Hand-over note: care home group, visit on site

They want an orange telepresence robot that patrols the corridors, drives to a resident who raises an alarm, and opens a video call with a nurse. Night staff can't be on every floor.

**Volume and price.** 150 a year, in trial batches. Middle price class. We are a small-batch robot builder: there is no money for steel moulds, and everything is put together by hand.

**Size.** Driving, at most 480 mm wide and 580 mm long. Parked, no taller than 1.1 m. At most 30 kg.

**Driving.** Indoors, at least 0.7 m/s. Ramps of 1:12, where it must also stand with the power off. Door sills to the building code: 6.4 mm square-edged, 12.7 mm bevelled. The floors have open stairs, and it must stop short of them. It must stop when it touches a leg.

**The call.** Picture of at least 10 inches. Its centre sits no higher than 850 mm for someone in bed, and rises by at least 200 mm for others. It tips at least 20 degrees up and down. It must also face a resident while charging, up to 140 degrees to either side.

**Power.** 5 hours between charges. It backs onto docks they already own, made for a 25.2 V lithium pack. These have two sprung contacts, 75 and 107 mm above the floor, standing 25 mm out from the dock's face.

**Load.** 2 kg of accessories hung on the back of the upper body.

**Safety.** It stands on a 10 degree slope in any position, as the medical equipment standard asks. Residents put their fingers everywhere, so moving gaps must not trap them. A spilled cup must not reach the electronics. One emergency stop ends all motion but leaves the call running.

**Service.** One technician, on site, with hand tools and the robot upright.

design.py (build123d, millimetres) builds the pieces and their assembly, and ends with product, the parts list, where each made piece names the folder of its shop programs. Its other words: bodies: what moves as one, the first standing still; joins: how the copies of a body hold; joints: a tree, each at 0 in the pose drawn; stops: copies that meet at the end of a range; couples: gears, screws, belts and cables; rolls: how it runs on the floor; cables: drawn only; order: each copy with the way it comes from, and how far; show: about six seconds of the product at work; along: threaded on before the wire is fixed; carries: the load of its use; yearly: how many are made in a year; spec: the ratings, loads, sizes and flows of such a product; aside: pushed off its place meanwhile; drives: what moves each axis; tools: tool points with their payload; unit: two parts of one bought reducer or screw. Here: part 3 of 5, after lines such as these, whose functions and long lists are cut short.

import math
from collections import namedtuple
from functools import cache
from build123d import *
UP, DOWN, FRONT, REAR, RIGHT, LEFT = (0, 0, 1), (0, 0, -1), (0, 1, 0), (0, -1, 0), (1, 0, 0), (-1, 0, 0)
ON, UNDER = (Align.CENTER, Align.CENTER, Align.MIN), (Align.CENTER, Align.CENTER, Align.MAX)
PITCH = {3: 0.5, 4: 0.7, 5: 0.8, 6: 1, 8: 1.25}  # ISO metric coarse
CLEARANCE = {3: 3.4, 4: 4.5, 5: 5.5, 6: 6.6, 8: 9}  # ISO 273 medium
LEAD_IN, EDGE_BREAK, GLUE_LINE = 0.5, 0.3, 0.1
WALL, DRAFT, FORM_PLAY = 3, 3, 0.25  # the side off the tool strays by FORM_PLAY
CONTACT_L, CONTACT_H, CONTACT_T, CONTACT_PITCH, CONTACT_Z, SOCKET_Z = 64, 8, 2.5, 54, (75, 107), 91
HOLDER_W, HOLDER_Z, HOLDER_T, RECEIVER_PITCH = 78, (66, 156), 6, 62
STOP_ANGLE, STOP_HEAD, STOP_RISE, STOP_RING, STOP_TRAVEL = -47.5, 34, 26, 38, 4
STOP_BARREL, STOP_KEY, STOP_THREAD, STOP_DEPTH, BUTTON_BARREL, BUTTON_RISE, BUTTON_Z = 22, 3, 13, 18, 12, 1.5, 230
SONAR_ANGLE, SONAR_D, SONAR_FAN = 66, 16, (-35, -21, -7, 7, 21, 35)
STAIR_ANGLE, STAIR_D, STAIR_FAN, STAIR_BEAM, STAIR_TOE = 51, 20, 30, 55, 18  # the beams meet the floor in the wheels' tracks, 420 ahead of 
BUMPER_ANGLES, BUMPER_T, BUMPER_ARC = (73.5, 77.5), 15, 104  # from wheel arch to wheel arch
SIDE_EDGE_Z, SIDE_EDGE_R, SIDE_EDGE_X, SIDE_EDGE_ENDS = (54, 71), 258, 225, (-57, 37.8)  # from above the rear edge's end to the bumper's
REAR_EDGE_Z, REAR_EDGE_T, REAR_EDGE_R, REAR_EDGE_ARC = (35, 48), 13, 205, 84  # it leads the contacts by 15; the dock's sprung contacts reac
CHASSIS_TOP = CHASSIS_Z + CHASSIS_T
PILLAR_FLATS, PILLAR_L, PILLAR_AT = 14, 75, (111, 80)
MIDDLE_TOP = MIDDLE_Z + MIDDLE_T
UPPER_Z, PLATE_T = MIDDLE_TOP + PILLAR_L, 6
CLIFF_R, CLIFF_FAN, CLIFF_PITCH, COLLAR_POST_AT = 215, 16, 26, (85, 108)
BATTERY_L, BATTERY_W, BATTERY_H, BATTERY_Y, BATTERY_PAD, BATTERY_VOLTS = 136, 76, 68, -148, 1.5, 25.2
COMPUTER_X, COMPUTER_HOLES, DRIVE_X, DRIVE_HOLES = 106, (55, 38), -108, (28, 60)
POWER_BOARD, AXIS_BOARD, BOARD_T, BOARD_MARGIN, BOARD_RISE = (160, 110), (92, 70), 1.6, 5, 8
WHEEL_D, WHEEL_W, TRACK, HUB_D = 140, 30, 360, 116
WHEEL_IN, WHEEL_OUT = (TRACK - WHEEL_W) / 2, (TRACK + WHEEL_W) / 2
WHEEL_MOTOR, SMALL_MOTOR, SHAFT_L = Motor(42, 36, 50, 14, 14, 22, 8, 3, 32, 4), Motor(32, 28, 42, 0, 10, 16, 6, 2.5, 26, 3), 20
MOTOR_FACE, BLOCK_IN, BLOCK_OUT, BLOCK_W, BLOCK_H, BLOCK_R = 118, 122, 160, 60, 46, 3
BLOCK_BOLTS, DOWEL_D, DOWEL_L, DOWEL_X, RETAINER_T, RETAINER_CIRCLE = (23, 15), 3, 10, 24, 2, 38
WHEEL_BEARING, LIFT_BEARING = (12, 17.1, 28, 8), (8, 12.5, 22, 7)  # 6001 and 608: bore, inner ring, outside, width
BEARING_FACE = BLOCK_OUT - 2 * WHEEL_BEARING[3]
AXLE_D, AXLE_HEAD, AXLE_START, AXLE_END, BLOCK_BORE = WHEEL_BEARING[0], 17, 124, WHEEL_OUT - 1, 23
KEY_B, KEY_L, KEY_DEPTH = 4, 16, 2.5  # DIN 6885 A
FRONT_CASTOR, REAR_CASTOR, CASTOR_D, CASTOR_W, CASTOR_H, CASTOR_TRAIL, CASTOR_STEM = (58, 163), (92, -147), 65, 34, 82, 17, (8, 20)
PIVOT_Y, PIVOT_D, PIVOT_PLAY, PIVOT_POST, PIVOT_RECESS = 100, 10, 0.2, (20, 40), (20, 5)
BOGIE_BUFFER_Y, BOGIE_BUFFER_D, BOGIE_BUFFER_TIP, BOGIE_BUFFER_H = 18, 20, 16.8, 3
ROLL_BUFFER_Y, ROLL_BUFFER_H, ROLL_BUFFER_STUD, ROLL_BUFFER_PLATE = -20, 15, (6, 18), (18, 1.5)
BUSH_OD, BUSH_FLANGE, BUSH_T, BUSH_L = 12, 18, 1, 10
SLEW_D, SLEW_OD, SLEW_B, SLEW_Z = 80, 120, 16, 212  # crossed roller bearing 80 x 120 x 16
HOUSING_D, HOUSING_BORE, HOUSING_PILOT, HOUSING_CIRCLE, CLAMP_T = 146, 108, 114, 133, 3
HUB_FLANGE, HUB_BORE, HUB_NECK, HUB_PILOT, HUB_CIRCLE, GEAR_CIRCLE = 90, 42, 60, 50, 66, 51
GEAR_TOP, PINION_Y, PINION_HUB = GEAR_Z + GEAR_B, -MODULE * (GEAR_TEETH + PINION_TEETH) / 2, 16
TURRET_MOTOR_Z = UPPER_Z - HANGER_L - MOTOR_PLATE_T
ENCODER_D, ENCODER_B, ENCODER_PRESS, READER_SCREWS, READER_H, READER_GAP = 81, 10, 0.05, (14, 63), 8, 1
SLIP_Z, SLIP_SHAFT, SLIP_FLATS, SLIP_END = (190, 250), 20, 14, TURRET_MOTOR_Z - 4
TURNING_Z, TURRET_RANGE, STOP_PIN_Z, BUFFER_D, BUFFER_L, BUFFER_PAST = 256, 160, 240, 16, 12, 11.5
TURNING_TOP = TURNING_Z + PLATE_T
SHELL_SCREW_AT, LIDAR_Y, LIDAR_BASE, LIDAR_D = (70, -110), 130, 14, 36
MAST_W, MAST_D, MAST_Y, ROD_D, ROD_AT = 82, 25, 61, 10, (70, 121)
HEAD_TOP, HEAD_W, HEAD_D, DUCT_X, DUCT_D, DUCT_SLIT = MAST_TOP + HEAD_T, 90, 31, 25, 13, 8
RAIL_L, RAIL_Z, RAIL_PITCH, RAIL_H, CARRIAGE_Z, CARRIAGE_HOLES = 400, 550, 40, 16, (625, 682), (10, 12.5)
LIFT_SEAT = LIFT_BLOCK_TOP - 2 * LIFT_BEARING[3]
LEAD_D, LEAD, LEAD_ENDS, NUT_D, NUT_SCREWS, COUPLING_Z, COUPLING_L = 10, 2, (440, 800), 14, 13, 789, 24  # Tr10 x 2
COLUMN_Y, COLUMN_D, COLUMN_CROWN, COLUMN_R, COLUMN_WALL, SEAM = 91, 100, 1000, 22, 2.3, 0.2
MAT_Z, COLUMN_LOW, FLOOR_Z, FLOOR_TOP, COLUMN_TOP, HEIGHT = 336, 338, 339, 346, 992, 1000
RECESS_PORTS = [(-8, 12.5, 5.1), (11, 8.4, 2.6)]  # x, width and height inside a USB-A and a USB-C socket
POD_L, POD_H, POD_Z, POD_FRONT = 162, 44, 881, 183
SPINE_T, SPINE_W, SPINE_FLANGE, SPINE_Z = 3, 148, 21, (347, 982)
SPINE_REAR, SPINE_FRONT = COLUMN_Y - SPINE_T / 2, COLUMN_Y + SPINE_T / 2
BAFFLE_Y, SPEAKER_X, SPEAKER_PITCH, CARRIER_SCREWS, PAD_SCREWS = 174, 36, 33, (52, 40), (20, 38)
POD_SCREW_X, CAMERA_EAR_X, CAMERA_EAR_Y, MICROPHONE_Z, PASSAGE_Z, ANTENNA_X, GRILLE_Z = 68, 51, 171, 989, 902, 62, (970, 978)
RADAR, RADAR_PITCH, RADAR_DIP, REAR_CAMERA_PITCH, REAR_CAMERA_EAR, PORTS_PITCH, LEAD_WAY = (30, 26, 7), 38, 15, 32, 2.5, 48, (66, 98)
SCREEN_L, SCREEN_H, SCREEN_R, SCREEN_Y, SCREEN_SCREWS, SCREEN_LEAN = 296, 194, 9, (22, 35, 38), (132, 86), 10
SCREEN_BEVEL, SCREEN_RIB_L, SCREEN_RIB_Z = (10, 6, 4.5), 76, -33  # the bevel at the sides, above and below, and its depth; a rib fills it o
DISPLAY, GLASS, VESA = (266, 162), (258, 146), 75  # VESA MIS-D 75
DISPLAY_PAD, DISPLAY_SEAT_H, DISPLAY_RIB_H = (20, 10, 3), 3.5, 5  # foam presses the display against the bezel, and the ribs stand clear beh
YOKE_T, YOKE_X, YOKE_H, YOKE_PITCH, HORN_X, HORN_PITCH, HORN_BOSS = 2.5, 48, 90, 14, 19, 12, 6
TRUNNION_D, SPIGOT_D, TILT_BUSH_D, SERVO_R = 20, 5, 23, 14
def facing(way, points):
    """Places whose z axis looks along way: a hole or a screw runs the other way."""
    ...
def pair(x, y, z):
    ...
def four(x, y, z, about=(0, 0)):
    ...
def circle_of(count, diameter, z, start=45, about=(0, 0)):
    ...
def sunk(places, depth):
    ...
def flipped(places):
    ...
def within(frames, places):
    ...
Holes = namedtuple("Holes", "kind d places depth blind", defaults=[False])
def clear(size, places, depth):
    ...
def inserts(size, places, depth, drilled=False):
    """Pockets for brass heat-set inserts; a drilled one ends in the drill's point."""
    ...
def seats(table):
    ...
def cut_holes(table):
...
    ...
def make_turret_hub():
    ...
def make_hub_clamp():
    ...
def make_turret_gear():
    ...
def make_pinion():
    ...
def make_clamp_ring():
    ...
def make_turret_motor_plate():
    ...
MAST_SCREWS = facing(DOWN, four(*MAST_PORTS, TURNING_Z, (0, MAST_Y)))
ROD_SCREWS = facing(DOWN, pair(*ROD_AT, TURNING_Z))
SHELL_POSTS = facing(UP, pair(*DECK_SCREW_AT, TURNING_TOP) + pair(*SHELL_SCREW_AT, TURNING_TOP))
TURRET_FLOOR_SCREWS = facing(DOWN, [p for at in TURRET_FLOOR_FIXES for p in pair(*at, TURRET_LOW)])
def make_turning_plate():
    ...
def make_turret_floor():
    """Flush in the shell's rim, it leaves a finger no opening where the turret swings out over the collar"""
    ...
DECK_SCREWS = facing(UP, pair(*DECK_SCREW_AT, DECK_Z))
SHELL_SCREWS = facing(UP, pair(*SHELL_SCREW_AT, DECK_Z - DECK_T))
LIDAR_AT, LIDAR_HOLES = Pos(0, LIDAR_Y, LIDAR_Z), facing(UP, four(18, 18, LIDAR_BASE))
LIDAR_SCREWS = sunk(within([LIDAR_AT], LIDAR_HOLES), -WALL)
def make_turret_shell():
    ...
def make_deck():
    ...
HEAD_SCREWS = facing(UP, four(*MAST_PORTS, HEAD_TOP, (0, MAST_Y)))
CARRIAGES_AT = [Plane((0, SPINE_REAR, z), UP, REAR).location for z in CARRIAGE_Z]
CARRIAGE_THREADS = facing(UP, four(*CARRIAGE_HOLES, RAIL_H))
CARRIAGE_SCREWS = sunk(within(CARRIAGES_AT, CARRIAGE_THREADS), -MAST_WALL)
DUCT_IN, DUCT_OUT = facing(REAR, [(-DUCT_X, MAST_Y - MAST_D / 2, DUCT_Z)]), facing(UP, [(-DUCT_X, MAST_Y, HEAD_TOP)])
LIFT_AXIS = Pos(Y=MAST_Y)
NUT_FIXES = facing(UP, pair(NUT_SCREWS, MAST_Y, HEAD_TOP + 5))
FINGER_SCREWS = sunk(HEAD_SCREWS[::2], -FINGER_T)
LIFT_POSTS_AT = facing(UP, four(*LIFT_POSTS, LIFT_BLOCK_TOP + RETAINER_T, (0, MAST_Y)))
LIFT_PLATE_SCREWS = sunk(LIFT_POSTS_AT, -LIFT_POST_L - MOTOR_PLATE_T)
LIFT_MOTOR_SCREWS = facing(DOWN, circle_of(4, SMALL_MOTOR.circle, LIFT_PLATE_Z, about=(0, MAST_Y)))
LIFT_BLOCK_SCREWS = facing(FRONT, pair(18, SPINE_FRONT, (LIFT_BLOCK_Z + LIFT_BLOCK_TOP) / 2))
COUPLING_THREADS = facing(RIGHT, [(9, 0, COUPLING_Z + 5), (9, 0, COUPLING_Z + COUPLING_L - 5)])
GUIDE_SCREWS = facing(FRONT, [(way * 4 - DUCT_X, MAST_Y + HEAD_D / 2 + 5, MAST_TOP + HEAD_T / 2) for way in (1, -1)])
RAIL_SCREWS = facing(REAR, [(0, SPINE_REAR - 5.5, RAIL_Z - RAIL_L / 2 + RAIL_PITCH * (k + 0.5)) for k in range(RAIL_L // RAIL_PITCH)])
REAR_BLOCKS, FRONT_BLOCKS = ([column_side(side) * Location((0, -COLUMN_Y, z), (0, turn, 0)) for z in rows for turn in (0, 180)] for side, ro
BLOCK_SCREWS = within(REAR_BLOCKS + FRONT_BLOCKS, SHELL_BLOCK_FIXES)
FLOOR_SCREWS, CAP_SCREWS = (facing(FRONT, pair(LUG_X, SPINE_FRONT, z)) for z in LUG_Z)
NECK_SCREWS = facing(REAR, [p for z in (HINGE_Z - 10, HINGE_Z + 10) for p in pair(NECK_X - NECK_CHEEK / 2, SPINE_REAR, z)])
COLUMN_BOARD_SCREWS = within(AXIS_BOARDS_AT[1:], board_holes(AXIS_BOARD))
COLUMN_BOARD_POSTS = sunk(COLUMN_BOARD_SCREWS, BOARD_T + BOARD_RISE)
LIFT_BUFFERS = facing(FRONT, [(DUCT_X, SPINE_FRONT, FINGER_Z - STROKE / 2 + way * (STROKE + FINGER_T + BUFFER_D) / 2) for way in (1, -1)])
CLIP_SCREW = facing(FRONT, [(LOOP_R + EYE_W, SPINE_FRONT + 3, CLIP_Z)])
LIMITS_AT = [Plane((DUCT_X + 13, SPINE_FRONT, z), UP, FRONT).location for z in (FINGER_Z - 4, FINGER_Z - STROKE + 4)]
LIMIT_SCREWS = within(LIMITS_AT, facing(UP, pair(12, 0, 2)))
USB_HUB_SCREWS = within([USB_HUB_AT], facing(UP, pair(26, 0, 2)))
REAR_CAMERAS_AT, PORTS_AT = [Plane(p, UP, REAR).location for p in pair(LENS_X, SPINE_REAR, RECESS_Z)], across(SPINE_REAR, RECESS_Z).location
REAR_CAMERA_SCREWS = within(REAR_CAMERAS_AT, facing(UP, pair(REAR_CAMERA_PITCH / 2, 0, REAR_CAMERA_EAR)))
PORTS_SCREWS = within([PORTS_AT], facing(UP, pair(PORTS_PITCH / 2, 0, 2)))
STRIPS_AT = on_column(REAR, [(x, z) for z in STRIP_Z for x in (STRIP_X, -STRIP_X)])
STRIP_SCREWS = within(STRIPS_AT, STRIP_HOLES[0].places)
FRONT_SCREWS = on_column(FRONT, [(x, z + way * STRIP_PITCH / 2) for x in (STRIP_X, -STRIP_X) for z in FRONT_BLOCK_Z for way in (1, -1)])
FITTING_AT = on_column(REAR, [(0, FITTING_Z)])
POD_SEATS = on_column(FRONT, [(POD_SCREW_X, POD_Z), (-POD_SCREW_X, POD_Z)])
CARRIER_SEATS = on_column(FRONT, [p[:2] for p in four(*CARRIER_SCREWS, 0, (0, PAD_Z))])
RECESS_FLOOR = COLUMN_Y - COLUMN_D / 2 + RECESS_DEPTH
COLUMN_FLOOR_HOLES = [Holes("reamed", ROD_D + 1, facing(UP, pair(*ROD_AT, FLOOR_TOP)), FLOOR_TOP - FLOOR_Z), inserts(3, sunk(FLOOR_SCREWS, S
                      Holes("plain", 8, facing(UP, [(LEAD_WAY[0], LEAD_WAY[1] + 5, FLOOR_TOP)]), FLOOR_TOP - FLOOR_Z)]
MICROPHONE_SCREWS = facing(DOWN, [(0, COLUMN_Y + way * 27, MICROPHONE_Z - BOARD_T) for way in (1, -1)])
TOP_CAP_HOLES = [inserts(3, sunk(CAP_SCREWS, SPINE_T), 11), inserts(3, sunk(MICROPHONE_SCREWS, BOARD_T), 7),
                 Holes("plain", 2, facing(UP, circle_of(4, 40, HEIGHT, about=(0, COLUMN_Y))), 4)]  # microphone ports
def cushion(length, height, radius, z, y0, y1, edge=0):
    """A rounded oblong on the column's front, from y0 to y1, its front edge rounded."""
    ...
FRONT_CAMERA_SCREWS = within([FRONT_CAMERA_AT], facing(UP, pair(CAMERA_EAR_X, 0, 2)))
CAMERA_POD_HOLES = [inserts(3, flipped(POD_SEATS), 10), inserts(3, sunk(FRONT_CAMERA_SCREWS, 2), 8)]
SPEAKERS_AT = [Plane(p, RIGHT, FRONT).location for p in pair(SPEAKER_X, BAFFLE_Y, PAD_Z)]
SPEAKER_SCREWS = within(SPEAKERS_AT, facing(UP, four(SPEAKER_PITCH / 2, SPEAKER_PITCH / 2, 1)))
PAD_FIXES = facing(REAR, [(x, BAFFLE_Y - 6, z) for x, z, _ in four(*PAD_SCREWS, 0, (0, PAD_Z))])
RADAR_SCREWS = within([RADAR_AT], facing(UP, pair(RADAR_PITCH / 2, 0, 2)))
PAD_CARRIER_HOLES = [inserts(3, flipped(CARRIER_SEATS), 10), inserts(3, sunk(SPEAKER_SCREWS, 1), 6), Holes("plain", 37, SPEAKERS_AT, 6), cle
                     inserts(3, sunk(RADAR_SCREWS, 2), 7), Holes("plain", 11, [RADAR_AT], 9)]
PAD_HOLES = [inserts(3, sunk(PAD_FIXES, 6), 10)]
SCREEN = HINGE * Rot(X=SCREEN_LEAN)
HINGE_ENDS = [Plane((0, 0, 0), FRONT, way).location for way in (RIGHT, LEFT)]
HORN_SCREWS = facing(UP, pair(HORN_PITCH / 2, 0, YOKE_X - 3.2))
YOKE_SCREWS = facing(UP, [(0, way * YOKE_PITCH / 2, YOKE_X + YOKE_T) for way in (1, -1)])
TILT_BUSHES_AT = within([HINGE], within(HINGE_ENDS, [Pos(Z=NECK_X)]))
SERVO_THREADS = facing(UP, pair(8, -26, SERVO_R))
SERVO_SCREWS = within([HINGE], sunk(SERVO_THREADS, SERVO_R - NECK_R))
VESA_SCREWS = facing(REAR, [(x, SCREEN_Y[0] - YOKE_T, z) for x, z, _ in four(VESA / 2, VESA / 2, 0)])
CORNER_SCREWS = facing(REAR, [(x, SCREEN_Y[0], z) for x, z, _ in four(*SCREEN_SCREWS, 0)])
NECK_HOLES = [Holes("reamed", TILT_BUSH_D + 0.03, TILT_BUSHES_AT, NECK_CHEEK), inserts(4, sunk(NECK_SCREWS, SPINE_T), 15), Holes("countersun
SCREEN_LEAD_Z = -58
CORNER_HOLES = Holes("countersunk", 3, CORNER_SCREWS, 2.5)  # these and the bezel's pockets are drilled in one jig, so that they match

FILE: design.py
SCREEN_BACK_HOLES = [inserts(4, sunk(VESA_SCREWS, YOKE_T), 2.5 + DISPLAY_RIB_H), CORNER_HOLES, Holes("plain", 12, facing(REAR, [(DUCT_X, SCREEN_Y[0], SCREEN_LEAD_Z)]), 2.5)]
SCREEN_BEZEL_HOLES = [inserts(3, sunk(CORNER_SCREWS, 2.5), 9, drilled=True)]
DISPLAY_SEATS = [Pos(x, SCREEN_Y[0] + 2.5, z) * Rot(X=-90) for x, z, _ in four((DISPLAY[0] - DISPLAY_PAD[0]) / 2, (DISPLAY[1] - DISPLAY_PAD[1]) / 2, 0)]


def screen_body(inset):
    """The screen's back as a solid, with its bevelled rim."""
    side, end, depth = SCREEN_BEVEL
    shoulder = SCREEN_Y[0] + depth + 0.6 * inset
    with BuildPart() as body:
        with BuildSketch(across(SCREEN_Y[0] + inset)):
            RectangleRounded(SCREEN_L - 2 * side - 0.6 * inset, SCREEN_H - 2 * end - 0.6 * inset, SCREEN_R / 2)
        for y in (shoulder, SCREEN_Y[1]):
            with BuildSketch(across(y)):
                RectangleRounded(SCREEN_L - 2 * inset, SCREEN_H - 2 * inset, SCREEN_R - inset)
        loft(ruled=True)
        fillet([edge for edge in body.edges().filter_by(Plane.XZ) if edge.center().Y < shoulder + 1], 3.5 - inset)
    return body.part


def make_screen_back():
    with BuildPart() as back:
        add(screen_body(0))
        with BuildPart() as rib:
            with Locations((SCREEN_L / 2 - 0.5, SCREEN_Y[0] - 0.5, SCREEN_RIB_Z)):
                Box(SCREEN_BEVEL[0] + 2, 2 * SCREEN_BEVEL[2], SCREEN_RIB_L, align=(Align.MAX, Align.MIN, Align.CENTER))
            fillet(rib.edges(), 2)
        add(screen_body(2.5), mode=Mode.SUBTRACT)
        with BuildSketch(across(SCREEN_Y[0] + 2.5)):  # ribs and bosses that back the display under a firm touch
            with GridLocations(VESA, VESA, 2, 2):
                Circle(6)
            with GridLocations(0, VESA, 1, 2):
                Rectangle(SCREEN_L - 4, 2)
            with GridLocations(VESA, 0, 2, 1):
                Rectangle(2, SCREEN_H - 4)
        extrude(amount=-DISPLAY_RIB_H)
        with Locations(*DISPLAY_SEATS):  # seats of the foam pads
            Box(*DISPLAY_PAD[:2], DISPLAY_SEAT_H, align=ON)
        cut_holes(SCREEN_BACK_HOLES)
    return back.part


def make_screen_bezel():
    with BuildPart() as bezel:
        add(cushion(SCREEN_L, SCREEN_H, SCREEN_R, 0, *SCREEN_Y[1:], 2))
        add(cushion(GLASS[0] + 0.6, GLASS[1] + 0.6, 2, 0, *SCREEN_Y[1:]), mode=Mode.SUBTRACT)
        with BuildSketch(across(SCREEN_Y[1])):  # lip inside the back
            RectangleRounded(SCREEN_L - 5.8, SCREEN_H - 5.8, SCREEN_R - 2.9)
            RectangleRounded(SCREEN_L - 9, SCREEN_H - 9, SCREEN_R - 4.5, mode=Mode.SUBTRACT)
        extrude(amount=3)
        with Locations(*SCREEN_BEZEL_HOLES[0].places):
            Cylinder(4, SCREEN_Y[1] - SCREEN_Y[0] - 2.5, align=UNDER)
        cut_holes(SCREEN_BEZEL_HOLES)
    return bezel.part


# ---------------------------------------------------------------- standard parts

CAP_HEAD, BUTTON_HEAD = {3: 5.5, 4: 7, 5: 8.5, 6: 10}, {3: 5.7, 4: 7.6, 5: 9.5, 6: 10.5}
SHOULDER = {6: (5, 9.5, 2.4, 5, 4.5), 8: (6, 11, 2.6, 6.5, 5.5)}  # thread, its length and relief, radius and height of the head
CAP_KEY, SMALL_KEY = {3: 2.5, 4: 3, 5: 4, 6: 5}, {3: 2, 4: 2.5, 5: 3, 6: 4}


def socket_screw(head, d, length, key, depth):
    """A screw from its head's profile, with a hexagon socket."""
    with BuildPart() as screw:
        add(turned([(0, head[0][1]), *head, (d / 2, 0.12 * d - length), (0.38 * d, -length), (0, -length)]))
        with BuildSketch(Plane.XY.offset(head[0][1])):
            RegularPolygon(key / 2, 6, major_radius=False)
        extrude(amount=-depth, mode=Mode.SUBTRACT)
    return screw.part


def make_cap_screw(d, length):  # ISO 4762
    r = CAP_HEAD[d] / 2
    return socket_screw([(0.9 * r, d), (r, 0.9 * d), (r, 0), (d / 2, 0)], d, length, CAP_KEY[d], 0.55 * d)


def make_button_screw(d, length):  # ISO 7380
    r, k = BUTTON_HEAD[d] / 2, 0.55 * d
    return socket_screw([(0.48 * r, k), (0.75 * r, 0.7 * k), (0.91 * r, 0.4 * k), (r, 0.15 * k), (r, 0), (d / 2, 0)], d, length, SMALL_KEY[d], 0.6 * k)


def make_countersunk_screw(d, length):  # ISO 10642
    return socket_screw([(1.12 * d, 0), (d / 2, -0.62 * d)], d, length, SMALL_KEY[d], 0.44 * d)


def make_set_screw(d, length):  # ISO 4026
    return socket_screw([(d / 2, 0)], d, length, d / 2, 0.39 * length)


def make_shoulder_screw(d, length):  # ISO 7379
    thread, reach, relief, r, k = SHOULDER[d]
    neck = thread / 2 - 0.71 * PITCH[thread]
    return socket_screw([(r - 0.4, length + k), (r, length + k - 0.4), (r, length), (d / 2, length), (d / 2, 0), (neck, 0), (neck, -relief), (thread / 2, -relief)], thread, reach, d / 2, 0.4 * d)


def make_nut(d, flats, height):
    with BuildPart() as nut:
        with BuildSketch():
            RegularPolygon(flats / 2, 6, major_radius=False)
            Circle(d / 2, mode=Mode.SUBTRACT)
        extrude(amount=height)
    return nut.part


def make_lock_nut(d, flats, height, top):  # ISO 7040
    with BuildPart() as nut:
        add(make_nut(d, flats, height))
        add(turned([(d / 2, height), (0.47 * flats, height), (0.4 * flats, top), (d / 2, top)]))
    return nut.part


def make_insert(d, length):
    return tube(d, d + 1, -length, 0)


def make_standoff(d, length):  # male-female
    flats, undercut = CAP_HEAD[d], 1.5 * PITCH[d]
    with BuildPart() as standoff:
        Cylinder(0.59 * flats, length, align=ON)
        chamfer(standoff.edges().filter_by(GeomType.CIRCLE), 0.08 * flats)
        with BuildSketch():
            RegularPolygon(flats / 2, 6, major_radius=False, rotation=30)
        extrude(amount=length, mode=Mode.INTERSECT)
        with Locations((0, 0, length)):
            Cylinder(d / 2, 2 * d, align=UNDER, mode=Mode.SUBTRACT)
        Cylinder(d / 2 - 0.65 * PITCH[d], undercut, align=UNDER)
        with Locations((0, 0, -undercut)):
            Cylinder(d / 2, 2 * d - undercut, align=UNDER)
        chamfer(standoff.edges().group_by(Axis.Z)[0], 0.6 * PITCH[d])
    return standoff.part


def make_inner_ring(bearing):
    return tube(bearing[0], bearing[1], 0, bearing[3])

def make_outer_ring(bearing):
    with BuildPart() as ring:
        add(tube(bearing[1] + 0.6, bearing[2], 0, bearing[3]))
        chamfer(ring.edges().filter_by(GeomType.CIRCLE).group_by(SortBy.RADIUS)[-1], 0.3)
    return ring.part


def make_flanged_bush(bore, outside, flange, thickness, length):
    low = thickness - length
    return turned([(bore / 2, low), (outside / 2 - 0.3, low), (outside / 2, low + 0.7), (outside / 2, 0), (flange / 2, 0), (flange / 2, thickness), (bore / 2, thickness)])


def make_key():
    with BuildPart() as key:
        with BuildSketch():
            SlotOverall(KEY_L, KEY_B)
        extrude(amount=KEY_B)
    return key.part


def make_dowel():  # ISO 2338
    r = DOWEL_D / 2
    return turned([(0, 0), (r - 0.15, 0), (r, LEAD_IN), (r, DOWEL_L - LEAD_IN), (r - 0.15, DOWEL_L), (0, DOWEL_L)])


def make_buffer():
    return tube(6.2, BUFFER_D, 0, BUFFER_L)


def make_bogie_buffer(height=BOGIE_BUFFER_H):
    return turned([(0, 0), (BOGIE_BUFFER_D / 2, 0), (BOGIE_BUFFER_TIP / 2, -height), (0, -height)])


def make_roll_buffer_stud():
    (d, length), (plate_d, plate_t) = ROLL_BUFFER_STUD, ROLL_BUFFER_PLATE
    with BuildPart() as stud:
        Cylinder(d / 2, length, align=ON)
        chamfer(stud.edges().group_by(Axis.Z)[-1], 0.1 * d)
        Cylinder(plate_d / 2, plate_t, align=UNDER)
    return stud.part


def make_roll_buffer():
    with BuildPart() as buffer:
        add(make_bogie_buffer(ROLL_BUFFER_H))
        add(make_roll_buffer_stud(), mode=Mode.SUBTRACT)  # the rubber is bonded round the stud's plate
    return buffer.part


# ---------------------------------------------------------------- bought drive parts

def motor_threads(motor):
    return [Holes("tapped", motor.screw, facing(UP, circle_of(4, motor.circle, 0)), 8)]


def make_gear_motor(motor):
    """Planetary gearhead, motor, brake and encoder; the face lies on z = 0."""
    r, can, end = motor.d / 2, -motor.gearhead - motor.can, -motor.gearhead - motor.can - motor.brake - motor.encoder
    with BuildPart() as case:
        add(turned([(0, -8), (motor.shaft / 2 + 0.1, -8), (motor.shaft / 2 + 0.1, 2), (motor.boss / 2, 2), (motor.boss / 2, 0), (r, 0), (r, -motor.gearhead),
                    (r - 1.5, -motor.gearhead), (r - 0.5, -motor.gearhead - 1), (r - 0.5, can), (r - 2, can), (r - 2, end + 1), (r - 3, end), (0, end)]))
        with Locations((0, r - 2, end + motor.encoder / 2)):  # plug
            Box(14, 6, 6)
        cut_holes(motor_threads(motor))
    return case.part


def make_motor_shaft(motor):
    with BuildPart() as shaft:
        add(turned([(0, -8), (motor.shaft / 2 - 0.01, -8), (motor.shaft / 2 - 0.01, SHAFT_L - LEAD_IN), (motor.shaft / 2 - LEAD_IN, SHAFT_L), (0, SHAFT_L)]))
        with Locations((motor.flat, 0, 4)):
            Box(motor.shaft, motor.shaft, SHAFT_L, align=(Align.MIN, Align.CENTER, Align.MIN), mode=Mode.SUBTRACT)
    return shaft.part


def make_wheel_hub():
    middle, rim = TRACK / 2, HUB_D / 2
    with BuildPart() as hub:
        add(turned([(AXLE_D / 2 + 0.02, BLOCK_OUT), (AXLE_HEAD / 2, BLOCK_OUT), (AXLE_HEAD / 2, WHEEL_IN), (14, WHEEL_IN), (15, middle - 3), (rim - 5, middle - 3), (rim - 4, WHEEL_IN),
                    (rim, WHEEL_IN), (rim, WHEEL_OUT), (rim - 4, WHEEL_OUT), (rim - 5, middle + 3), (15, middle + 3), (14, WHEEL_OUT), (AXLE_D / 2 + 0.02, WHEEL_OUT)]))
        with BuildSketch(Plane.XY.offset(BLOCK_OUT)):
            Rectangle(KEY_B + 0.04, AXLE_D / 2 + 1.8, align=(Align.CENTER, Align.MIN))
            with PolarLocations(35, 6):
                Circle(11)
        extrude(amount=WHEEL_OUT - BLOCK_OUT, mode=Mode.SUBTRACT)
    return hub.part


def make_tyre():
    with BuildPart() as tyre:
        add(tube(HUB_D, WHEEL_D, WHEEL_IN, WHEEL_OUT))
        fillet(tyre.edges().filter_by(GeomType.CIRCLE).group_by(SortBy.RADIUS)[-1], 6)
    return tyre.part


CASTOR_AXLE = Plane((CASTOR_TRAIL, 0, CASTOR_D / 2 - CASTOR_H), RIGHT, REAR)


def make_castor_mount():
    with BuildPart() as mount:
        with BuildSketch():
            RegularPolygon(11, 6, major_radius=False)
        extrude(amount=-4)
        with Locations((0, 0, -4)):
            Cylinder(15, 5, align=UNDER)  # ball race
        Cylinder(4, 31, align=UNDER)
        Cylinder(CASTOR_STEM[0] / 2, CASTOR_STEM[1], align=ON)
    return mount.part


def make_castor_hood():
    with BuildPart() as hood:
        with BuildSketch(CASTOR_AXLE):
            Circle(CASTOR_D / 2 + 2.5)
            Circle(CASTOR_D / 2 + 1, mode=Mode.SUBTRACT)
            with Locations((0, 15)):
                Rectangle(3 * CASTOR_D, 3 * CASTOR_D, align=(Align.CENTER, Align.MAX), mode=Mode.SUBTRACT)
        extrude(amount=CASTOR_W / 2 - 0.5, both=True)
        with BuildSketch(CASTOR_AXLE):
            Circle(CASTOR_D / 2 - 4)
            Circle(3.1, mode=Mode.SUBTRACT)
        extrude(amount=7.5, both=True)
        with Locations((0, 0, -9)):
            Cylinder(7.4, 26, align=UNDER)
            Cylinder(4.1, 22.5, align=UNDER, mode=Mode.SUBTRACT)
    return hood.part


def make_castor_wheels():
    r, w = CASTOR_D / 2, CASTOR_W / 2
    half = [(3, 7.7), (r - 1, 7.7), (r, 8.7), (r, w - 2), (r - 2, w), (r - 7, w), (r - 7, w - 1.5), (6, w - 1.5), (6, w), (0, w)]
    with BuildPart() as wheels:
        add(CASTOR_AXLE * turned([*[(x, -z) for x, z in half[::-1]], *half]))
    return wheels.part


SLEW_TRACK, SLEW_ROLLER, SLEW_GAP = 49.5, 6.1 * 0.707, 0.25  # the rollers' circle and half diagonal


def slew_ring(side, seat):
    """The outer (1) or inner (-1) ring; the row of crossed rollers is one ridge on the inner ring"""
    lip, track, middle = SLEW_TRACK + side * SLEW_GAP, SLEW_TRACK + max(side, 0) * SLEW_GAP, SLEW_B / 2
    half = [(seat - side * 0.8, 0), (lip, 0), *[(r, middle - SLEW_ROLLER) for r in sorted({lip, track})]]
    with BuildPart() as ring:
        add(turned([(seat, 0.8), *half, (track + SLEW_ROLLER, middle), *[(r, SLEW_B - z) for r, z in half[::-1]], (seat, SLEW_B - 0.8)]))
        add(tube(SLEW_OD - 0.8, SLEW_OD + 0.8, middle - 0.32, middle + 0.32), mode=Mode.SUBTRACT)  # seam of the split ring
    return ring.part


def make_slew_outer_ring():
    return slew_ring(1, SLEW_OD / 2)


def make_slew_inner_ring():
    return slew_ring(-1, SLEW_D / 2)


def make_encoder_ring():
    with BuildPart() as ring:
        add(tube(HUB_NECK, ENCODER_D, UPPER_Z - ENCODER_B, UPPER_Z))
        chamfer(ring.edges().filter_by(GeomType.CIRCLE), LEAD_IN)
    return ring.part


def make_encoder_reader():
    with BuildPart() as reader:
        with BuildSketch(Plane((0, ENCODER_D / 2 + 0.5, UPPER_Z), RIGHT, UP)):
            RectangleRounded(36, 28, 2, align=(Align.CENTER, Align.MIN))
        extrude(amount=-READER_H)
        with Locations((0, 0, UPPER_Z)):  # its nose is lower than its foot, and clears the hub
            Box(HOUSING_PILOT, HOUSING_PILOT, READER_GAP, align=UNDER, mode=Mode.SUBTRACT)
        cut_holes([clear(3, READER_FIXES, READER_H)])
    return reader.part


def make_slip_ring():
    r, low, top = HUB_BORE / 2 - 0.05, *SLIP_Z
    return turned([(0, top), (r - 1, top), (r, top - 1), (r, low + 1), (r - 1, low), (SLIP_SHAFT / 2 + 0.05, low), (SLIP_SHAFT / 2 + 0.05, low + 10), (0, low + 10)])


def make_slip_ring_shaft():
    with BuildPart() as shaft:
        add(turned([(0, SLIP_END), (SLIP_SHAFT / 2 - 1, SLIP_END), (SLIP_SHAFT / 2, SLIP_END + 1), (SLIP_SHAFT / 2, SLIP_Z[0] + 9.9), (0, SLIP_Z[0] + 9.9)]))
        with Locations(*pair((SLIP_FLATS + SLIP_SHAFT) / 2, 0, SLIP_END)):
            Box(SLIP_SHAFT, SLIP_SHAFT, 10, align=ON, mode=Mode.SUBTRACT)
    return shaft.part


def rail_bar(length, play):
    w, waist = 7.5 + play, 6.3 + play
    with BuildPart() as bar:
        with BuildSketch(Plane.YZ):
            Polygon((0, 0), (w, 0), (w, 4.5), (waist, 5.8), (waist, 6.8), (w, 8), (w, 10 + play), (0, 10 + play), align=None)
            mirror(about=Plane.YZ)
        extrude(amount=length / 2, both=True)
    return bar.part


def make_rail():
    with BuildPart() as rail:
        add(rail_bar(RAIL_L, 0))
        with Locations((0, 0, 10)):
            with GridLocations(RAIL_PITCH, 0, len(RAIL_SCREWS), 1):
                CounterBoreHole(1.75, 3, 4.5)
    return rail.part


def make_carriage():
    with BuildPart() as carriage:
        with Locations((0, 0, 4)):
            Box(26.7, 32, RAIL_H - 4, align=ON)
            Box(42.1, 31, RAIL_H - 4.6, align=ON)  # end caps
        add(rail_bar(RAIL_L, 0.1), mode=Mode.SUBTRACT)
        cut_holes([Holes("tapped", 3, CARRIAGE_THREADS, 4)])
    return carriage.part


def make_lead_screw():
    low, top = LEAD_ENDS
    with BuildPart() as screw:
        add(turned([(0, low), (LEAD_D / 2 - 1, low), (LEAD_D / 2, low + 1), (LEAD_D / 2, LIFT_SEAT), (4, LIFT_SEAT), (4, COUPLING_Z - 1), (2.99, COUPLING_Z - 1), (2.99, top), (0, top)]))
        with Locations((SMALL_MOTOR.flat, 0, COUPLING_Z)):
            Box(6, 6, COUPLING_L, align=(Align.MIN, Align.CENTER, Align.MIN), mode=Mode.SUBTRACT)
    return screw.part


def make_lead_nut():
    with BuildPart() as nut:
        with BuildSketch(Plane.XY.offset(HEAD_TOP)):
            SlotOverall(34, 20)
            Circle(LEAD_D / 2 + 0.05, mode=Mode.SUBTRACT)
            with GridLocations(2 * NUT_SCREWS, 0, 2, 1):
                Circle(CLEARANCE[3] / 2, mode=Mode.SUBTRACT)
        extrude(amount=5)
        add(tube(LEAD_D + 0.1, NUT_D, HEAD_TOP - 18, HEAD_TOP))
    return nut.part


def make_coupling():
    with BuildPart() as coupling:
        add(tube(SMALL_MOTOR.shaft, 18, COUPLING_Z, COUPLING_Z + COUPLING_L))
        for z in (-2, 0, 2):  # the flexing beam
            add(tube(12, 20, COUPLING_Z + COUPLING_L / 2 + z - 0.3, COUPLING_Z + COUPLING_L / 2 + z + 0.3), mode=Mode.SUBTRACT)
        cut_holes([Holes("tapped", 3, COUPLING_THREADS, 7)])
    return coupling.part


HORN_THREADS = within(HINGE_ENDS, facing(UP, pair(HORN_PITCH / 2, 0, HORN_X)))


def make_servo():
    with BuildPart() as servo:
        with BuildSketch(Plane.YZ):
            Circle(SERVO_R)
            Rectangle(34, 2 * SERVO_R, align=(Align.MAX, Align.CENTER))
            Circle(3.1, mode=Mode.SUBTRACT)
        extrude(amount=HORN_X - 4.7, both=True)
        cut_holes([Holes("tapped", 3, SERVO_THREADS, 6)])
    return servo.part


def make_servo_horn():
    half = [(3, HORN_X - 4.5), (TRUNNION_D / 2, HORN_X - 4.5), (TRUNNION_D / 2, HORN_X), (HORN_BOSS / 2 - 0.02, HORN_X), (HORN_BOSS / 2 - 0.02, HORN_X + 2), (0, HORN_X + 2)]
    with BuildPart() as horn:
        add(HINGE_ENDS[0] * turned([*[(r, -z) for r, z in half[::-1]], *half]))
        cut_holes([Holes("tapped", 3, HORN_THREADS, 4.5)])
    return horn.part


# ---------------------------------------------------------------- bought electrics

def make_stop_body():
    with BuildPart() as body:
        add(turned([(0, -STOP_THREAD), (STOP_BARREL / 2, -STOP_THREAD), (STOP_BARREL / 2, 0), (STOP_RING / 2, 0), (STOP_RING / 2, 3), (STOP_RING / 2 - 4, 7), (9.1, 7), (9.1, 1), (0, 1)]))
        with Locations((0, STOP_BARREL / 2)):  # key
            Cylinder(STOP_KEY / 2, WALL, align=UNDER)
    return body.part


def make_stop_head():
    with BuildPart() as head:
        with Locations((0, 0, STOP_RISE)):
            Cylinder(STOP_HEAD / 2, STOP_RISE - 7 - STOP_TRAVEL, align=UNDER)
        fillet(head.edges().group_by(Axis.Z)[-1], 7)
        with Locations((0, 0, 1 + STOP_TRAVEL)):
            Cylinder(9, 10, align=ON)
        with BuildSketch(Plane.XY.offset(STOP_RISE)):  # grooves that show the way to twist
            for start in (0, 120, 240):
                SlotArc(Edge.make_circle(7, start_angle=start, end_angle=start + 80), 1.5)
        extrude(amount=-0.6, mode=Mode.SUBTRACT)
    return head.part


def make_stop_contacts():  # short, so that they pass the collar when the dome is lifted
    with BuildPart() as contacts:
        with Locations((0, 0, -STOP_THREAD)):
            Cylinder(STOP_BARREL / 2 - 1, STOP_DEPTH - STOP_THREAD, align=UNDER)
        with Locations(*four(5, 3, -STOP_DEPTH)):  # solder tabs
            Box(0.5, 2.8, 5, align=UNDER)
    return contacts.part


def make_power_button():  # flat, so that the dome passes over it
    r = BUTTON_BARREL / 2
    return turned([(0, BUTTON_RISE), (4, BUTTON_RISE), (4.5, 1), (4.5, BUTTON_RISE), (r + 0.7, BUTTON_RISE), (r + 1.5, 0.7), (r + 1.5, 0), (r, 0), (r, -12), (r - 1, -12), (r - 1, -18), (0, -18)])


def make_socket():
    return turned([(0, -13), (3.25, -13), (3.25, -8), (4, -8), (4, 0), (5, 0), (5, 2), (2.8, 2), (2.8, -7.5), (1, -7.5), (1, 1), (0, 1)])


def make_sonar():
    return turned([(0, 1), (6, 1), (6.5, 1.5), (9, 1.5), (10, 0), (SONAR_D / 2 - 0.1, 0), (SONAR_D / 2 - 0.1, -14), (0, -14)])


def make_stair_sensor():  # its window looks down
    r = STAIR_D / 2
    with BuildPart() as sensor:
        Cylinder(r, 12, align=ON)
        split(bisect_by=Plane(Location((0, r - 1, 1.5), (-STAIR_BEAM, 0, 0))), keep=Keep.BOTTOM)
        add(turned([(0, 1.5), (r + 1, 1.5), (r + 2, 0), (r - 0.1, 0), (r - 0.1, -14), (0, -14)]))
    return sensor.part


def make_bumper_edge():
    with BuildPart() as edge:
        with BuildSketch(Plane.YZ.rotated((0, 0, -BUMPER_ARC / 2))) as section:
            add(dome_strip(-BUMPER_T, 0, BUMPER_ANGLES))
            fillet(section.vertices().sort_by(Axis.X)[2:], 7)
        revolve(axis=Axis.Z, revolution_arc=BUMPER_ARC)
    return edge.part


def make_side_edge(way):
    """The right (1) or left (-1) edge, round the flank and the rear corner."""
    low, top = SIDE_EDGE_Z
    ends = [(way * 2 * SIDE_EDGE_R * math.cos(math.radians(a)), 2 * SIDE_EDGE_R * math.sin(math.radians(a))) for a in SIDE_EDGE_ENDS]
    with BuildPart() as edge:
        with BuildSketch(Plane.XY.offset(low)) as plan:
            Circle(SIDE_EDGE_R)
            Rectangle(2 * SIDE_EDGE_X, 3 * SIDE_EDGE_R, mode=Mode.INTERSECT)
            fillet(plan.vertices(), 40)
        extrude(amount=top - low)
        rims = edge.edges().group_by(Axis.Z)
        fillet(rims[0] + rims[-1], 5)
        with BuildSketch(Plane.XY.offset(low)):
            Polygon(*[(0, 0), *ends][::way], align=None)
        extrude(amount=top, both=True, mode=Mode.INTERSECT)
        add(dome_body(0), mode=Mode.SUBTRACT)
    return edge.part


def make_rear_edge():
    with BuildPart() as edge:
        with BuildSketch(REAR_EDGE_END) as section:
            Rectangle(REAR_EDGE_T, REAR_EDGE_Z[1] - REAR_EDGE_Z[0], align=Align.MIN)
            fillet(section.vertices().group_by(Axis.X)[-1], 5)
        revolve(axis=REAR_EDGE_AXIS, revolution_arc=REAR_EDGE_ARC)
    return edge.part


def make_sensor(length, width, height, pitch, ear=2):
    """A small cased module with two ears, on z = 0."""
    with BuildPart() as sensor:
        with BuildSketch():
            RectangleRounded(length, width, 2)
        extrude(amount=height)
        with BuildSketch():
            SlotCenterToCenter(pitch, 8)
            with GridLocations(pitch, 0, 2, 1):
                Circle(CLEARANCE[3] / 2, mode=Mode.SUBTRACT)
        extrude(amount=ear)
    return sensor.part


def make_battery_pad():
    with BuildPart() as pad:
        Box(BATTERY_L, BATTERY_W, BATTERY_PAD, align=ON)
    return pad.part


def make_battery():
    with BuildPart() as battery:
        Box(BATTERY_L, BATTERY_W, BATTERY_H, align=ON)
        fillet(battery.edges(), 3)
    return battery.part


def make_finned_unit(holes, case, fins, fan=0):
    """An electronic unit on its base plate, with cooling fins and a sunk fan."""
    with BuildPart() as unit:
        with BuildSketch():
            RectangleRounded(2 * holes[0] + 10, 2 * holes[1] + 10, 4)
        extrude(amount=3)
        Box(*case, align=ON)
        with Locations((0, 0, case[2])):
            with GridLocations(8, 0, int(case[0] / 8), 1):
                Box(2, case[1], fins, align=ON)
            if fan:
                Box(fan + 4, fan + 4, fins, align=ON)
                Cylinder(fan / 2, fins, align=ON, mode=Mode.SUBTRACT)
                Cylinder(fan / 5, fins - 1, align=ON)
        cut_holes([clear(3, facing(UP, four(*holes, 3)), 3)])
    return unit.part


def make_lidar():
    with BuildPart() as lidar:
        with BuildSketch():
            RectangleRounded(46, 46, 5)
        extrude(amount=LIDAR_BASE)
        Cylinder(LIDAR_D / 2, 33, align=ON)
        chamfer(lidar.edges().group_by(Axis.Z)[-1], 2)
        cut_holes([Holes("tapped", 3, LIDAR_HOLES, 7)])
    return lidar.part


MODULE_H = SPINE_REAR - RECESS_FLOOR - 2.5  # from the spine to just behind the recess


def make_rear_camera():
    with BuildPart() as camera:
        add(make_sensor(24, 24, MODULE_H, REAR_CAMERA_PITCH, REAR_CAMERA_EAR))
        Cylinder(3.4, MODULE_H + 2, align=ON)  # lens
    return camera.part


def make_service_ports():
    mouth = Plane.XY.offset(SPINE_REAR - RECESS_FLOOR)
    with BuildPart() as ports:
        add(make_sensor(40, 16, MODULE_H, PORTS_PITCH))
        for x, width, height in RECESS_PORTS:
            with Locations(mouth.location * Pos(X=x)):
                Box(width + 1.6, height + 1.6, 3, align=UNDER)
                Box(width, height, 9, align=UNDER, mode=Mode.SUBTRACT)
            with Locations(mouth.location * Pos(x, (height - 2.6) / 2, -1)):  # tongue
                Box(width - 1.5, height / 3, 8, align=UNDER)
    return ports.part


def make_front_camera():
    with BuildPart() as camera:
        add(make_sensor(90, 25, 14, 2 * CAMERA_EAR_X))
        with BuildSketch():
            RectangleRounded(90, 25, 10)
        extrude(amount=CAMERA_EAR_Y + 1 - POD_FRONT)
        with Locations((0, 0, CAMERA_EAR_Y + 1 - POD_FRONT)):
            with GridLocations(20, 0, 4, 1):
                Cylinder(5, 2, mode=Mode.SUBTRACT)
    return camera.part


def make_microphones():
    with BuildPart() as array:
        with BuildSketch():
            RectangleRounded(42, 64, 12)
        extrude(amount=-BOARD_T)
        with Locations(*circle_of(4, 40, 0)):  # capsules in rubber boots
            Cylinder(4, HEIGHT - 3.3 - MICROPHONE_Z, align=ON)
        cut_holes([clear(3, facing(UP, [(0, 27, 0), (0, -27, 0)]), BOARD_T)])
    return array.part


def make_antenna():
    with BuildPart() as antenna:
        Box(14, 46, 1, align=UNDER)
    return antenna.part


def make_speaker():
    with BuildPart() as speaker:
        with BuildSketch():
            RectangleRounded(40, 40, 3)
            Circle(17, mode=Mode.SUBTRACT)
            with GridLocations(SPEAKER_PITCH, SPEAKER_PITCH, 2, 2):
                Circle(1.6, mode=Mode.SUBTRACT)
        extrude(amount=1)
        add(turned([(0, -18), (15, -18), (15, -8), (18, 0), (18, 1), (16, 2), (14, 1), (5, -4), (0, -2.5)]))
    return speaker.part


def make_display():
    with BuildPart() as display:
        add(cushion(*DISPLAY, 2, 0, SCREEN_Y[1] - 5, SCREEN_Y[1]))
        add(cushion(*GLASS, 2, 0, SCREEN_Y[1], SCREEN_Y[2] - 0.3))
    return display.part


def make_display_pad():  # drawn free
    with BuildPart() as pad:
        Box(*DISPLAY_PAD, align=ON)
    return pad.part


# ---------------------------------------------------------------- assembly

STOP_SEAT, STOP_GRIP = STOP_AT * Pos(Z=-0.25), WALL + 0.7  # on the dome's curve
WHEEL_BEARINGS_AT = within(SIDES, [Pos(Z=BEARING_FACE + k * WHEEL_BEARING[3]) for k in (0, 1)])
LIFT_BEARINGS_AT = [LIFT_AXIS * Pos(Z=LIFT_SEAT + k * LIFT_BEARING[3]) for k in (0, 1)]
PLACES = {
    "Contact": CONTACTS_AT,
    "Contact screw": CONTACT_SCREWS,
    "Contact nut": flipped(sunk(CONTACT_SCREWS, CONTACT_T + WALL + HOLDER_T)),
    "Receiver screw": RECEIVER_SCREWS,
    "Socket nut": flipped(sunk([SOCKET_AT], WALL)),
    "Button nut": flipped(sunk([BUTTON_AT], WALL + FORM_PLAY + 0.1)),  # its corners bear on the collar's curve
    "Sonar": SONARS_AT,
    "Stair sensor": STAIRS_AT,
    "Hatch screw": HATCH_SCREWS,
    "Dome lug": DOME_LUGS,
    "Dome screw": DOME_SCREWS,
    "Lug screw": LUG_SCREWS,
    "Edge screw": EDGE_SCREWS,
    "Tray screw": TRAY_SCREWS,
    "Collar post": COLLAR_POSTS,
    "Collar screw": COLLAR_SCREWS,
    "Wheel block": SIDES,
    "Motor flange": SIDES,
    "Wheel retainer": SIDES,
    "Axle": SIDES,
    "Wheel motor": within(SIDES, [Location((0, 0, MOTOR_FACE), (0, 0, -90))]),
    "Wheel motor shaft": sunk(SIDES, -MOTOR_FACE),
    "Wheel bearing outer": WHEEL_BEARINGS_AT,
    "Wheel bearing inner": WHEEL_BEARINGS_AT,
    "Wheel hub": SIDES,
    "Tyre": SIDES,
    "Key": within(SIDES, [KEY_AT.location]),
    "Axle set screw": within(SIDES, sunk(AXLE_SET_SCREWS, 0.5)),
    "Wheel washer": sunk(SIDES, -WHEEL_OUT),
    "Wheel screw": sunk(SIDES, -WHEEL_OUT - 1.5),
    "Wheel motor screw": within(SIDES, WHEEL_MOTOR_SCREWS),
    "Flange screw": within(SIDES, FLANGE_SCREWS),
    "Retainer screw": within(SIDES, RETAINER_SCREWS),
    "Flange dowel": within(SIDES, sunk(FLANGE_DOWELS, DOWEL_L)),
    "Pivot bush": within(SIDES, PIVOT_BUSHES),
    "Castor arm": ARMS_AT,
    "Arm screw": ARM_SCREWS,
    "Castor bridge": BRIDGES_AT,
    "Castor post": CASTOR_POSTS,
    "Castor mount": CASTORS_AT,
    "Castor hood": CASTORS_AT,
    "Castor wheels": CASTORS_AT,
    "Castor nut": CASTOR_NUTS,
    "Post screw": POST_SCREWS,
    "Bridge screw": BRIDGE_SCREWS,
    "Pivot post": PIVOT_POSTS,
    "Pivot set screw": within(PIVOT_POSTS, sunk(PIVOT_SET_SCREW, PIVOT_SET_DEPTH)),
    "Bogie buffer": BOGIE_BUFFERS,
    "Roll buffer": ROLL_BUFFERS,
    "Roll buffer stud": ROLL_BUFFERS,
    "Pivot washer": PIVOT_ENDS,
    "Pivot screw": sunk(PIVOT_ENDS, -1.2),
    "Pillar": facing(UP, four(*PILLAR_AT, CHASSIS_TOP)[2:] + four(*PILLAR_AT, MIDDLE_TOP)),
    "Pillar screw": PILLAR_SCREWS,
    "Pillar stud": facing(UP, four(*PILLAR_AT, MIDDLE_TOP + 11)),
    "Strap screw": STRAP_SCREWS,
    "Cliff sensor": CLIFFS_AT,
    "Cliff screw": CLIFF_SCREWS,
    "Axis board": AXIS_BOARDS_AT,
    "Board post": BASE_BOARD_POSTS,
    "Board screw": BASE_BOARD_SCREWS,
    "Unit screw": UNIT_SCREWS,
    "Upper screw": UPPER_SCREWS,
    "Housing screw": HOUSING_SCREWS,
    "Hub screw": HUB_SCREWS,
    "Gear screw": GEAR_SCREWS,
    "Stop pin": STOP_PIN_AT,
    "Turret buffer": TURRET_BUFFERS,
    "Turret buffer screw": sunk(TURRET_BUFFERS, -BUFFER_L),
    "Reader screw": READER_FIXES,
    "Slip ring screw": sunk(SLIP_SET_SCREW, 12.05),
    "Hanger": HANGERS_AT,
    "Hanger washer": HANGER_SCREWS,
    "Hanger screw": sunk(HANGER_SCREWS, -0.8),
    "Turret motor screw": TURRET_MOTOR_SCREWS,
    "Pinion set screw": within([PINION_AT], sunk(PINION_SET_SCREW, 0.5)),
    "Turning screw": TURNING_SCREWS,
    "Turret floor screw": TURRET_FLOOR_SCREWS,
    "Shell post": SHELL_POSTS,
    "Shell screw": SHELL_SCREWS,
    "Deck screw": DECK_SCREWS,
    "Lidar screw": LIDAR_SCREWS,
    "Mast screw": MAST_SCREWS,
    "Guide rod": facing(UP, pair(*ROD_AT, TURNING_TOP)),
    "Rod screw": ROD_SCREWS,
    "Head screw": HEAD_SCREWS[1::2],
    "Finger screw": FINGER_SCREWS,
    "Mast grommet": DUCT_IN,
    "Head grommet": DUCT_OUT,
    "Guide screw": GUIDE_SCREWS,
    "Carriage": CARRIAGES_AT,
    "Carriage screw": CARRIAGE_SCREWS,
    "Rail screw": RAIL_SCREWS,
    "Nut screw": NUT_FIXES,
    "Lift block screw": LIFT_BLOCK_SCREWS,
    "Lift bearing outer": LIFT_BEARINGS_AT,
    "Lift bearing inner": LIFT_BEARINGS_AT,
    "Coupling set screw": within([LIFT_AXIS], sunk(COUPLING_THREADS, 0.5)),
    "Lift post": LIFT_POSTS_AT,
    "Lift plate screw": LIFT_PLATE_SCREWS,

    "Lift motor screw": LIFT_MOTOR_SCREWS,
    "Lift buffer": LIFT_BUFFERS,
    "Lift buffer screw": sunk(LIFT_BUFFERS, -BUFFER_L),
    "Lift buffer nut": flipped(sunk(LIFT_BUFFERS, SPINE_T)),
    "Clip screw": CLIP_SCREW,
    "Limit sensor": LIMITS_AT,
    "Limit screw": LIMIT_SCREWS,
    "Column board post": COLUMN_BOARD_POSTS,
    "Column board screw": COLUMN_BOARD_SCREWS,
    "Floor screw": FLOOR_SCREWS,
    "Shell block": REAR_BLOCKS + FRONT_BLOCKS,
    "Block screw": BLOCK_SCREWS,
    "Front screw": FRONT_SCREWS,
    "Strip": STRIPS_AT,
    "Strip screw": STRIP_SCREWS,
    "Fitting screw": sunk(FITTING_AT, -0.8),
    "Fitting washer": FITTING_AT,
    "Fitting nut": flipped(sunk(FITTING_AT, COLUMN_WALL + 0.05)),
    "Rear camera": REAR_CAMERAS_AT,
    "Rear camera screw": REAR_CAMERA_SCREWS,
    "Ports screw": PORTS_SCREWS,
    "Radar screw": RADAR_SCREWS,
    "USB hub screw": USB_HUB_SCREWS,
    "Cap screw": CAP_SCREWS,
    "Microphone screw": MICROPHONE_SCREWS,
    "Antenna": facing(UP, pair(ANTENNA_X, COLUMN_Y, HEIGHT - 3)),
    "Pod screw": flipped(sunk(POD_SEATS, COLUMN_WALL + FORM_PLAY)),
    "Front camera screw": FRONT_CAMERA_SCREWS,
    "Carrier screw": flipped(sunk(CARRIER_SEATS, COLUMN_WALL + FORM_PLAY)),
    "Pad screw": PAD_FIXES,
    "Speaker": SPEAKERS_AT,
    "Speaker screw": SPEAKER_SCREWS,
    "Neck screw": NECK_SCREWS,
    "Servo screw": SERVO_SCREWS,
    "Tilt bush": TILT_BUSHES_AT,
    "Trunnion": within([SCREEN], HINGE_ENDS),
    "Horn screw": within([SCREEN], within(HINGE_ENDS, HORN_SCREWS)),
    "Yoke screw": within([SCREEN], within(HINGE_ENDS, YOKE_SCREWS)),
    "Display pad": within([SCREEN], sunk(DISPLAY_SEATS, -DISPLAY_SEAT_H)),
    "Vesa screw": within([SCREEN], VESA_SCREWS),
    "Corner screw": within([SCREEN], CORNER_SCREWS),
    "Lug insert": within(DOME_LUGS, seats(DOME_LUG_HOLES)),
    "Holder insert": seats(DOCK_HOLDER_HOLES),
    "Hatch insert": seats(HATCH_FRAME_HOLES),
    "Floor insert": seats(COLUMN_FLOOR_HOLES),
    "Cap insert": seats(TOP_CAP_HOLES),
    "Pod insert": seats(CAMERA_POD_HOLES),
    "Carrier insert": seats(PAD_CARRIER_HOLES),
    "Pad insert": seats(PAD_HOLES),
    "Neck insert": seats(NECK_HOLES),
    "Vesa insert": within([SCREEN], seats(SCREEN_BACK_HOLES)),
    "Bezel insert": within([SCREEN], seats(SCREEN_BEZEL_HOLES)),
}


def copies(name, piece):
    return [place * piece for place in PLACES[name]]


if __name__ == "__main__":
    assembly = Compound(children=[
        Location() * make_chassis(),  # Chassis-1
        Location() * make_dome(),  # Dome-1
        Location() * make_tray(),  # Tray-1
        Location() * make_collar(),  # Collar-1
        WINDOW_AT * make_window(),  # Window-1
        *copies("Contact", make_contact()),  # Contact
        Location() * make_dock_holder(),  # Dock holder-1
        *copies("Contact screw", make_countersunk_screw(3, 16)),  # Contact screw
        *copies("Contact nut", make_nut(3, 5.5, 2.4)),  # Contact nut
        RECEIVER_AT * make_sensor(52, 20, 9, RECEIVER_PITCH),  # Dock receiver-1
        *copies("Receiver screw", make_cap_screw(3, 6)),  # Receiver screw
        SOCKET_AT * make_socket(),  # Charge socket-1
        *copies("Socket nut", make_nut(8, 13, 4)),  # Socket nut
        STOP_SEAT * make_stop_body(),  # Stop body-1
        STOP_SEAT * make_stop_head(),  # Stop head-1
        STOP_SEAT * tube(STOP_BARREL, 28, -STOP_GRIP - 6, -STOP_GRIP),  # Stop nut-1
        STOP_SEAT * make_stop_contacts(),  # Stop contacts-1
        BUTTON_AT * make_power_button(),  # Power button-1
        *copies("Button nut", make_nut(BUTTON_BARREL, 14, 3)),  # Button nut
        *copies("Sonar", make_sonar()),  # Sonar
        Location() * make_bumper_edge(),  # Bumper edge-1
        Location() * make_rear_edge(),  # Rear edge-1
        Location() * make_side_edge(1),  # Right edge-1
        Location() * make_side_edge(-1),  # Left edge-1
        Location() * make_edge_carrier(),  # Edge carrier-1
        *copies("Edge screw", make_cap_screw(3, 12)),  # Edge screw
        *copies("Stair sensor", make_stair_sensor()),  # Stair sensor
        Location() * make_hatch(),  # Hatch-1
        Location() * make_hatch_frame(),  # Hatch frame-1
        *copies("Hatch screw", make_button_screw(3, 8)),  # Hatch screw
        Location() * make_collar_gasket(),  # Collar gasket-1
        *copies("Dome lug", make_dome_lug()),  # Dome lug
        *copies("Dome screw", make_button_screw(4, 10)),  # Dome screw
        *copies("Lug screw", make_button_screw(4, 10)),  # Lug screw
        *copies("Tray screw", make_button_screw(3, 5)),  # Tray screw
        *copies("Collar post", make_standoff(3, 50)),  # Collar post
        *copies("Collar screw", make_countersunk_screw(3, 8)),  # Collar screw
        *copies("Wheel block", make_wheel_block()),  # Wheel block
        *copies("Motor flange", make_motor_flange()),  # Motor flange
        *copies("Wheel retainer", make_wheel_retainer()),  # Wheel retainer
        *copies("Axle", make_axle()),  # Axle
        *copies("Wheel motor", make_gear_motor(WHEEL_MOTOR)),  # Wheel motor
        *copies("Wheel motor shaft", make_motor_shaft(WHEEL_MOTOR)),  # Wheel motor shaft
        *copies("Wheel bearing outer", make_outer_ring(WHEEL_BEARING)),  # Wheel bearing outer
        *copies("Wheel bearing inner", make_inner_ring(WHEEL_BEARING)),  # Wheel bearing inner
        *copies("Wheel hub", make_wheel_hub()),  # Wheel hub
        *copies("Tyre", make_tyre()),  # Tyre
        *copies("Key", make_key()),  # Key
        *copies("Axle set screw", make_set_screw(4, 5)),  # Axle set screw
        *copies("Wheel washer", tube(5.3, 20, 0, 1.5)),  # Wheel washer
        *copies("Wheel screw", make_button_screw(5, 12)),  # Wheel screw
        *copies("Wheel motor screw", make_countersunk_screw(4, 10)),  # Wheel motor screw
        *copies("Flange screw", make_cap_screw(4, 12)),  # Flange screw
        *copies("Retainer screw", make_button_screw(3, 8)),  # Retainer screw
        *copies("Flange dowel", make_dowel()),  # Flange dowel
        *copies("Pivot bush", make_flanged_bush(PIVOT_D + 0.06, BUSH_OD, BUSH_FLANGE, BUSH_T, BUSH_L)),  # Pivot bush
        *copies("Castor bridge", make_castor_bridge()),  # Castor bridge
        *copies("Castor arm", make_castor_arm()),  # Castor arm
        *copies("Arm screw", make_cap_screw(5, 35)),  # Arm screw
        PIVOT_AT * make_pivot_bar(),  # Pivot bar-1
        *copies("Pivot post", make_pivot_post()),  # Pivot post
        *copies("Pivot set screw", make_set_screw(5, 12)),  # Pivot set screw
        *copies("Bogie buffer", make_bogie_buffer()),  # Bogie buffer
        *copies("Roll buffer", make_roll_buffer()),  # Roll buffer
        *copies("Roll buffer stud", make_roll_buffer_stud()),  # Roll buffer stud
        *copies("Castor post", make_castor_post()),  # Castor post
        *copies("Castor mount", make_castor_mount()),  # Castor mount
        *copies("Castor hood", make_castor_hood()),  # Castor hood
        *copies("Castor wheels", make_castor_wheels()),  # Castor wheels
        *copies("Castor nut", make_lock_nut(8, 13, 6.8, 9.2)),  # Castor nut
        *copies("Post screw", make_button_screw(5, 12)),  # Post screw
        *copies("Bridge screw", make_button_screw(5, 12)),  # Bridge screw
        *copies("Pivot washer", tube(5.3, 15, 0, 1.2)),  # Pivot washer
        *copies("Pivot screw", make_button_screw(5, 12)),  # Pivot screw
        *copies("Pillar", make_pillar()),  # Pillar
        *copies("Pillar screw", make_button_screw(6, 16)),  # Pillar screw
        *copies("Pillar stud", make_set_screw(6, 25)),  # Pillar stud
        Location((0, BATTERY_Y, CHASSIS_TOP), (0, 0, 90)) * make_battery_pad(),  # Battery pad-1
        Location((0, BATTERY_Y, CHASSIS_TOP + BATTERY_PAD), (0, 0, 90)) * make_battery(),  # Battery-1
        Location() * make_battery_strap(),  # Battery strap-1
        *copies("Strap screw", make_cap_screw(3, 5)),  # Strap screw
        *copies("Cliff sensor", make_sensor(18, 14, 9, CLIFF_PITCH)),  # Cliff sensor
        *copies("Cliff screw", make_cap_screw(3, 6)),  # Cliff screw
        Location() * make_middle_plate(),  # Middle plate-1
        POWER_BOARD_AT * make_power_board(),  # Power board-1
        *copies("Axis board", make_axis_board()),  # Axis board
        *copies("Board post", make_standoff(3, 8)),  # Board post
        *copies("Board screw", make_cap_screw(3, 6)),  # Board screw
        COMPUTER_AT * make_finned_unit(COMPUTER_HOLES, (100, 84, 26), 14, 40),  # Computer-1
        Pos(DRIVE_X, 0, MIDDLE_TOP) * make_finned_unit(DRIVE_HOLES, (64, 110, 22), 8),  # Wheel drive-1
        *copies("Unit screw", make_cap_screw(3, 6)),  # Unit screw
        Location() * make_upper_plate(),  # Upper plate-1
        *copies("Upper screw", make_countersunk_screw(6, 16)),  # Upper screw
        Location() * make_bearing_housing(),  # Bearing housing-1
        Location() * make_clamp_ring(),  # Clamp ring-1
        *copies("Housing screw", make_cap_screw(4, 40)),  # Housing screw
        Pos(Z=SLEW_Z) * make_slew_outer_ring(),  # Slew outer ring-1
        Pos(Z=SLEW_Z) * make_slew_inner_ring(),  # Slew inner ring-1
        Location() * make_turret_hub(),  # Turret hub-1
        Location() * make_hub_clamp(),  # Hub clamp-1
        *copies("Hub screw", make_countersunk_screw(4, 40)),  # Hub screw
        Location() * make_turret_gear(),  # Turret gear-1
        *copies("Gear screw", make_button_screw(4, 16)),  # Gear screw
        *copies("Stop pin", make_shoulder_screw(8, 30)),  # Stop pin
        *copies("Turret buffer", make_buffer()),  # Turret buffer
        *copies("Turret buffer screw", make_button_screw(6, 25)),  # Turret buffer screw
        Location() * make_encoder_ring(),  # Encoder ring-1
        Location() * make_encoder_reader(),  # Encoder reader-1
        *copies("Reader screw", make_cap_screw(3, 12)),  # Reader screw
        Location() * make_slip_ring(),  # Slip ring-1
        Location() * make_slip_ring_shaft(),  # Slip ring shaft-1
        *copies("Slip ring screw", make_set_screw(5, 12)),  # Slip ring screw
        Location() * make_turret_motor_plate(),  # Turret motor plate-1
        *copies("Hanger", make_standoff(4, 30)),  # Hanger
        *copies("Hanger washer", tube(4.3, 9, 0, 0.8)),  # Hanger washer
        *copies("Hanger screw", make_cap_screw(4, 10)),  # Hanger screw
        *copies("Turret motor screw", make_countersunk_screw(3, 8)),  # Turret motor screw
        Location((0, PINION_Y, TURRET_MOTOR_Z), (0, 0, 90)) * make_gear_motor(SMALL_MOTOR),  # Turret motor-1
        PINION_AT * Pos(Z=TURRET_MOTOR_Z) * make_motor_shaft(SMALL_MOTOR),  # Turret motor shaft-1
        PINION_AT * make_pinion(),  # Pinion-1
        *copies("Pinion set screw", make_set_screw(3, 5)),  # Pinion set screw
        Location() * make_turning_plate(),  # Turning plate-1
        *copies("Turning screw", make_cap_screw(4, 12)),  # Turning screw
        Location() * make_turret_floor(),  # Turret floor-1
        *copies("Turret floor screw", make_countersunk_screw(3, 8)),  # Turret floor screw
        Location() * make_turret_shell(),  # Turret shell-1
        Location() * make_deck(),  # Deck-1
        *copies("Shell post", make_standoff(3, 30)),  # Shell post
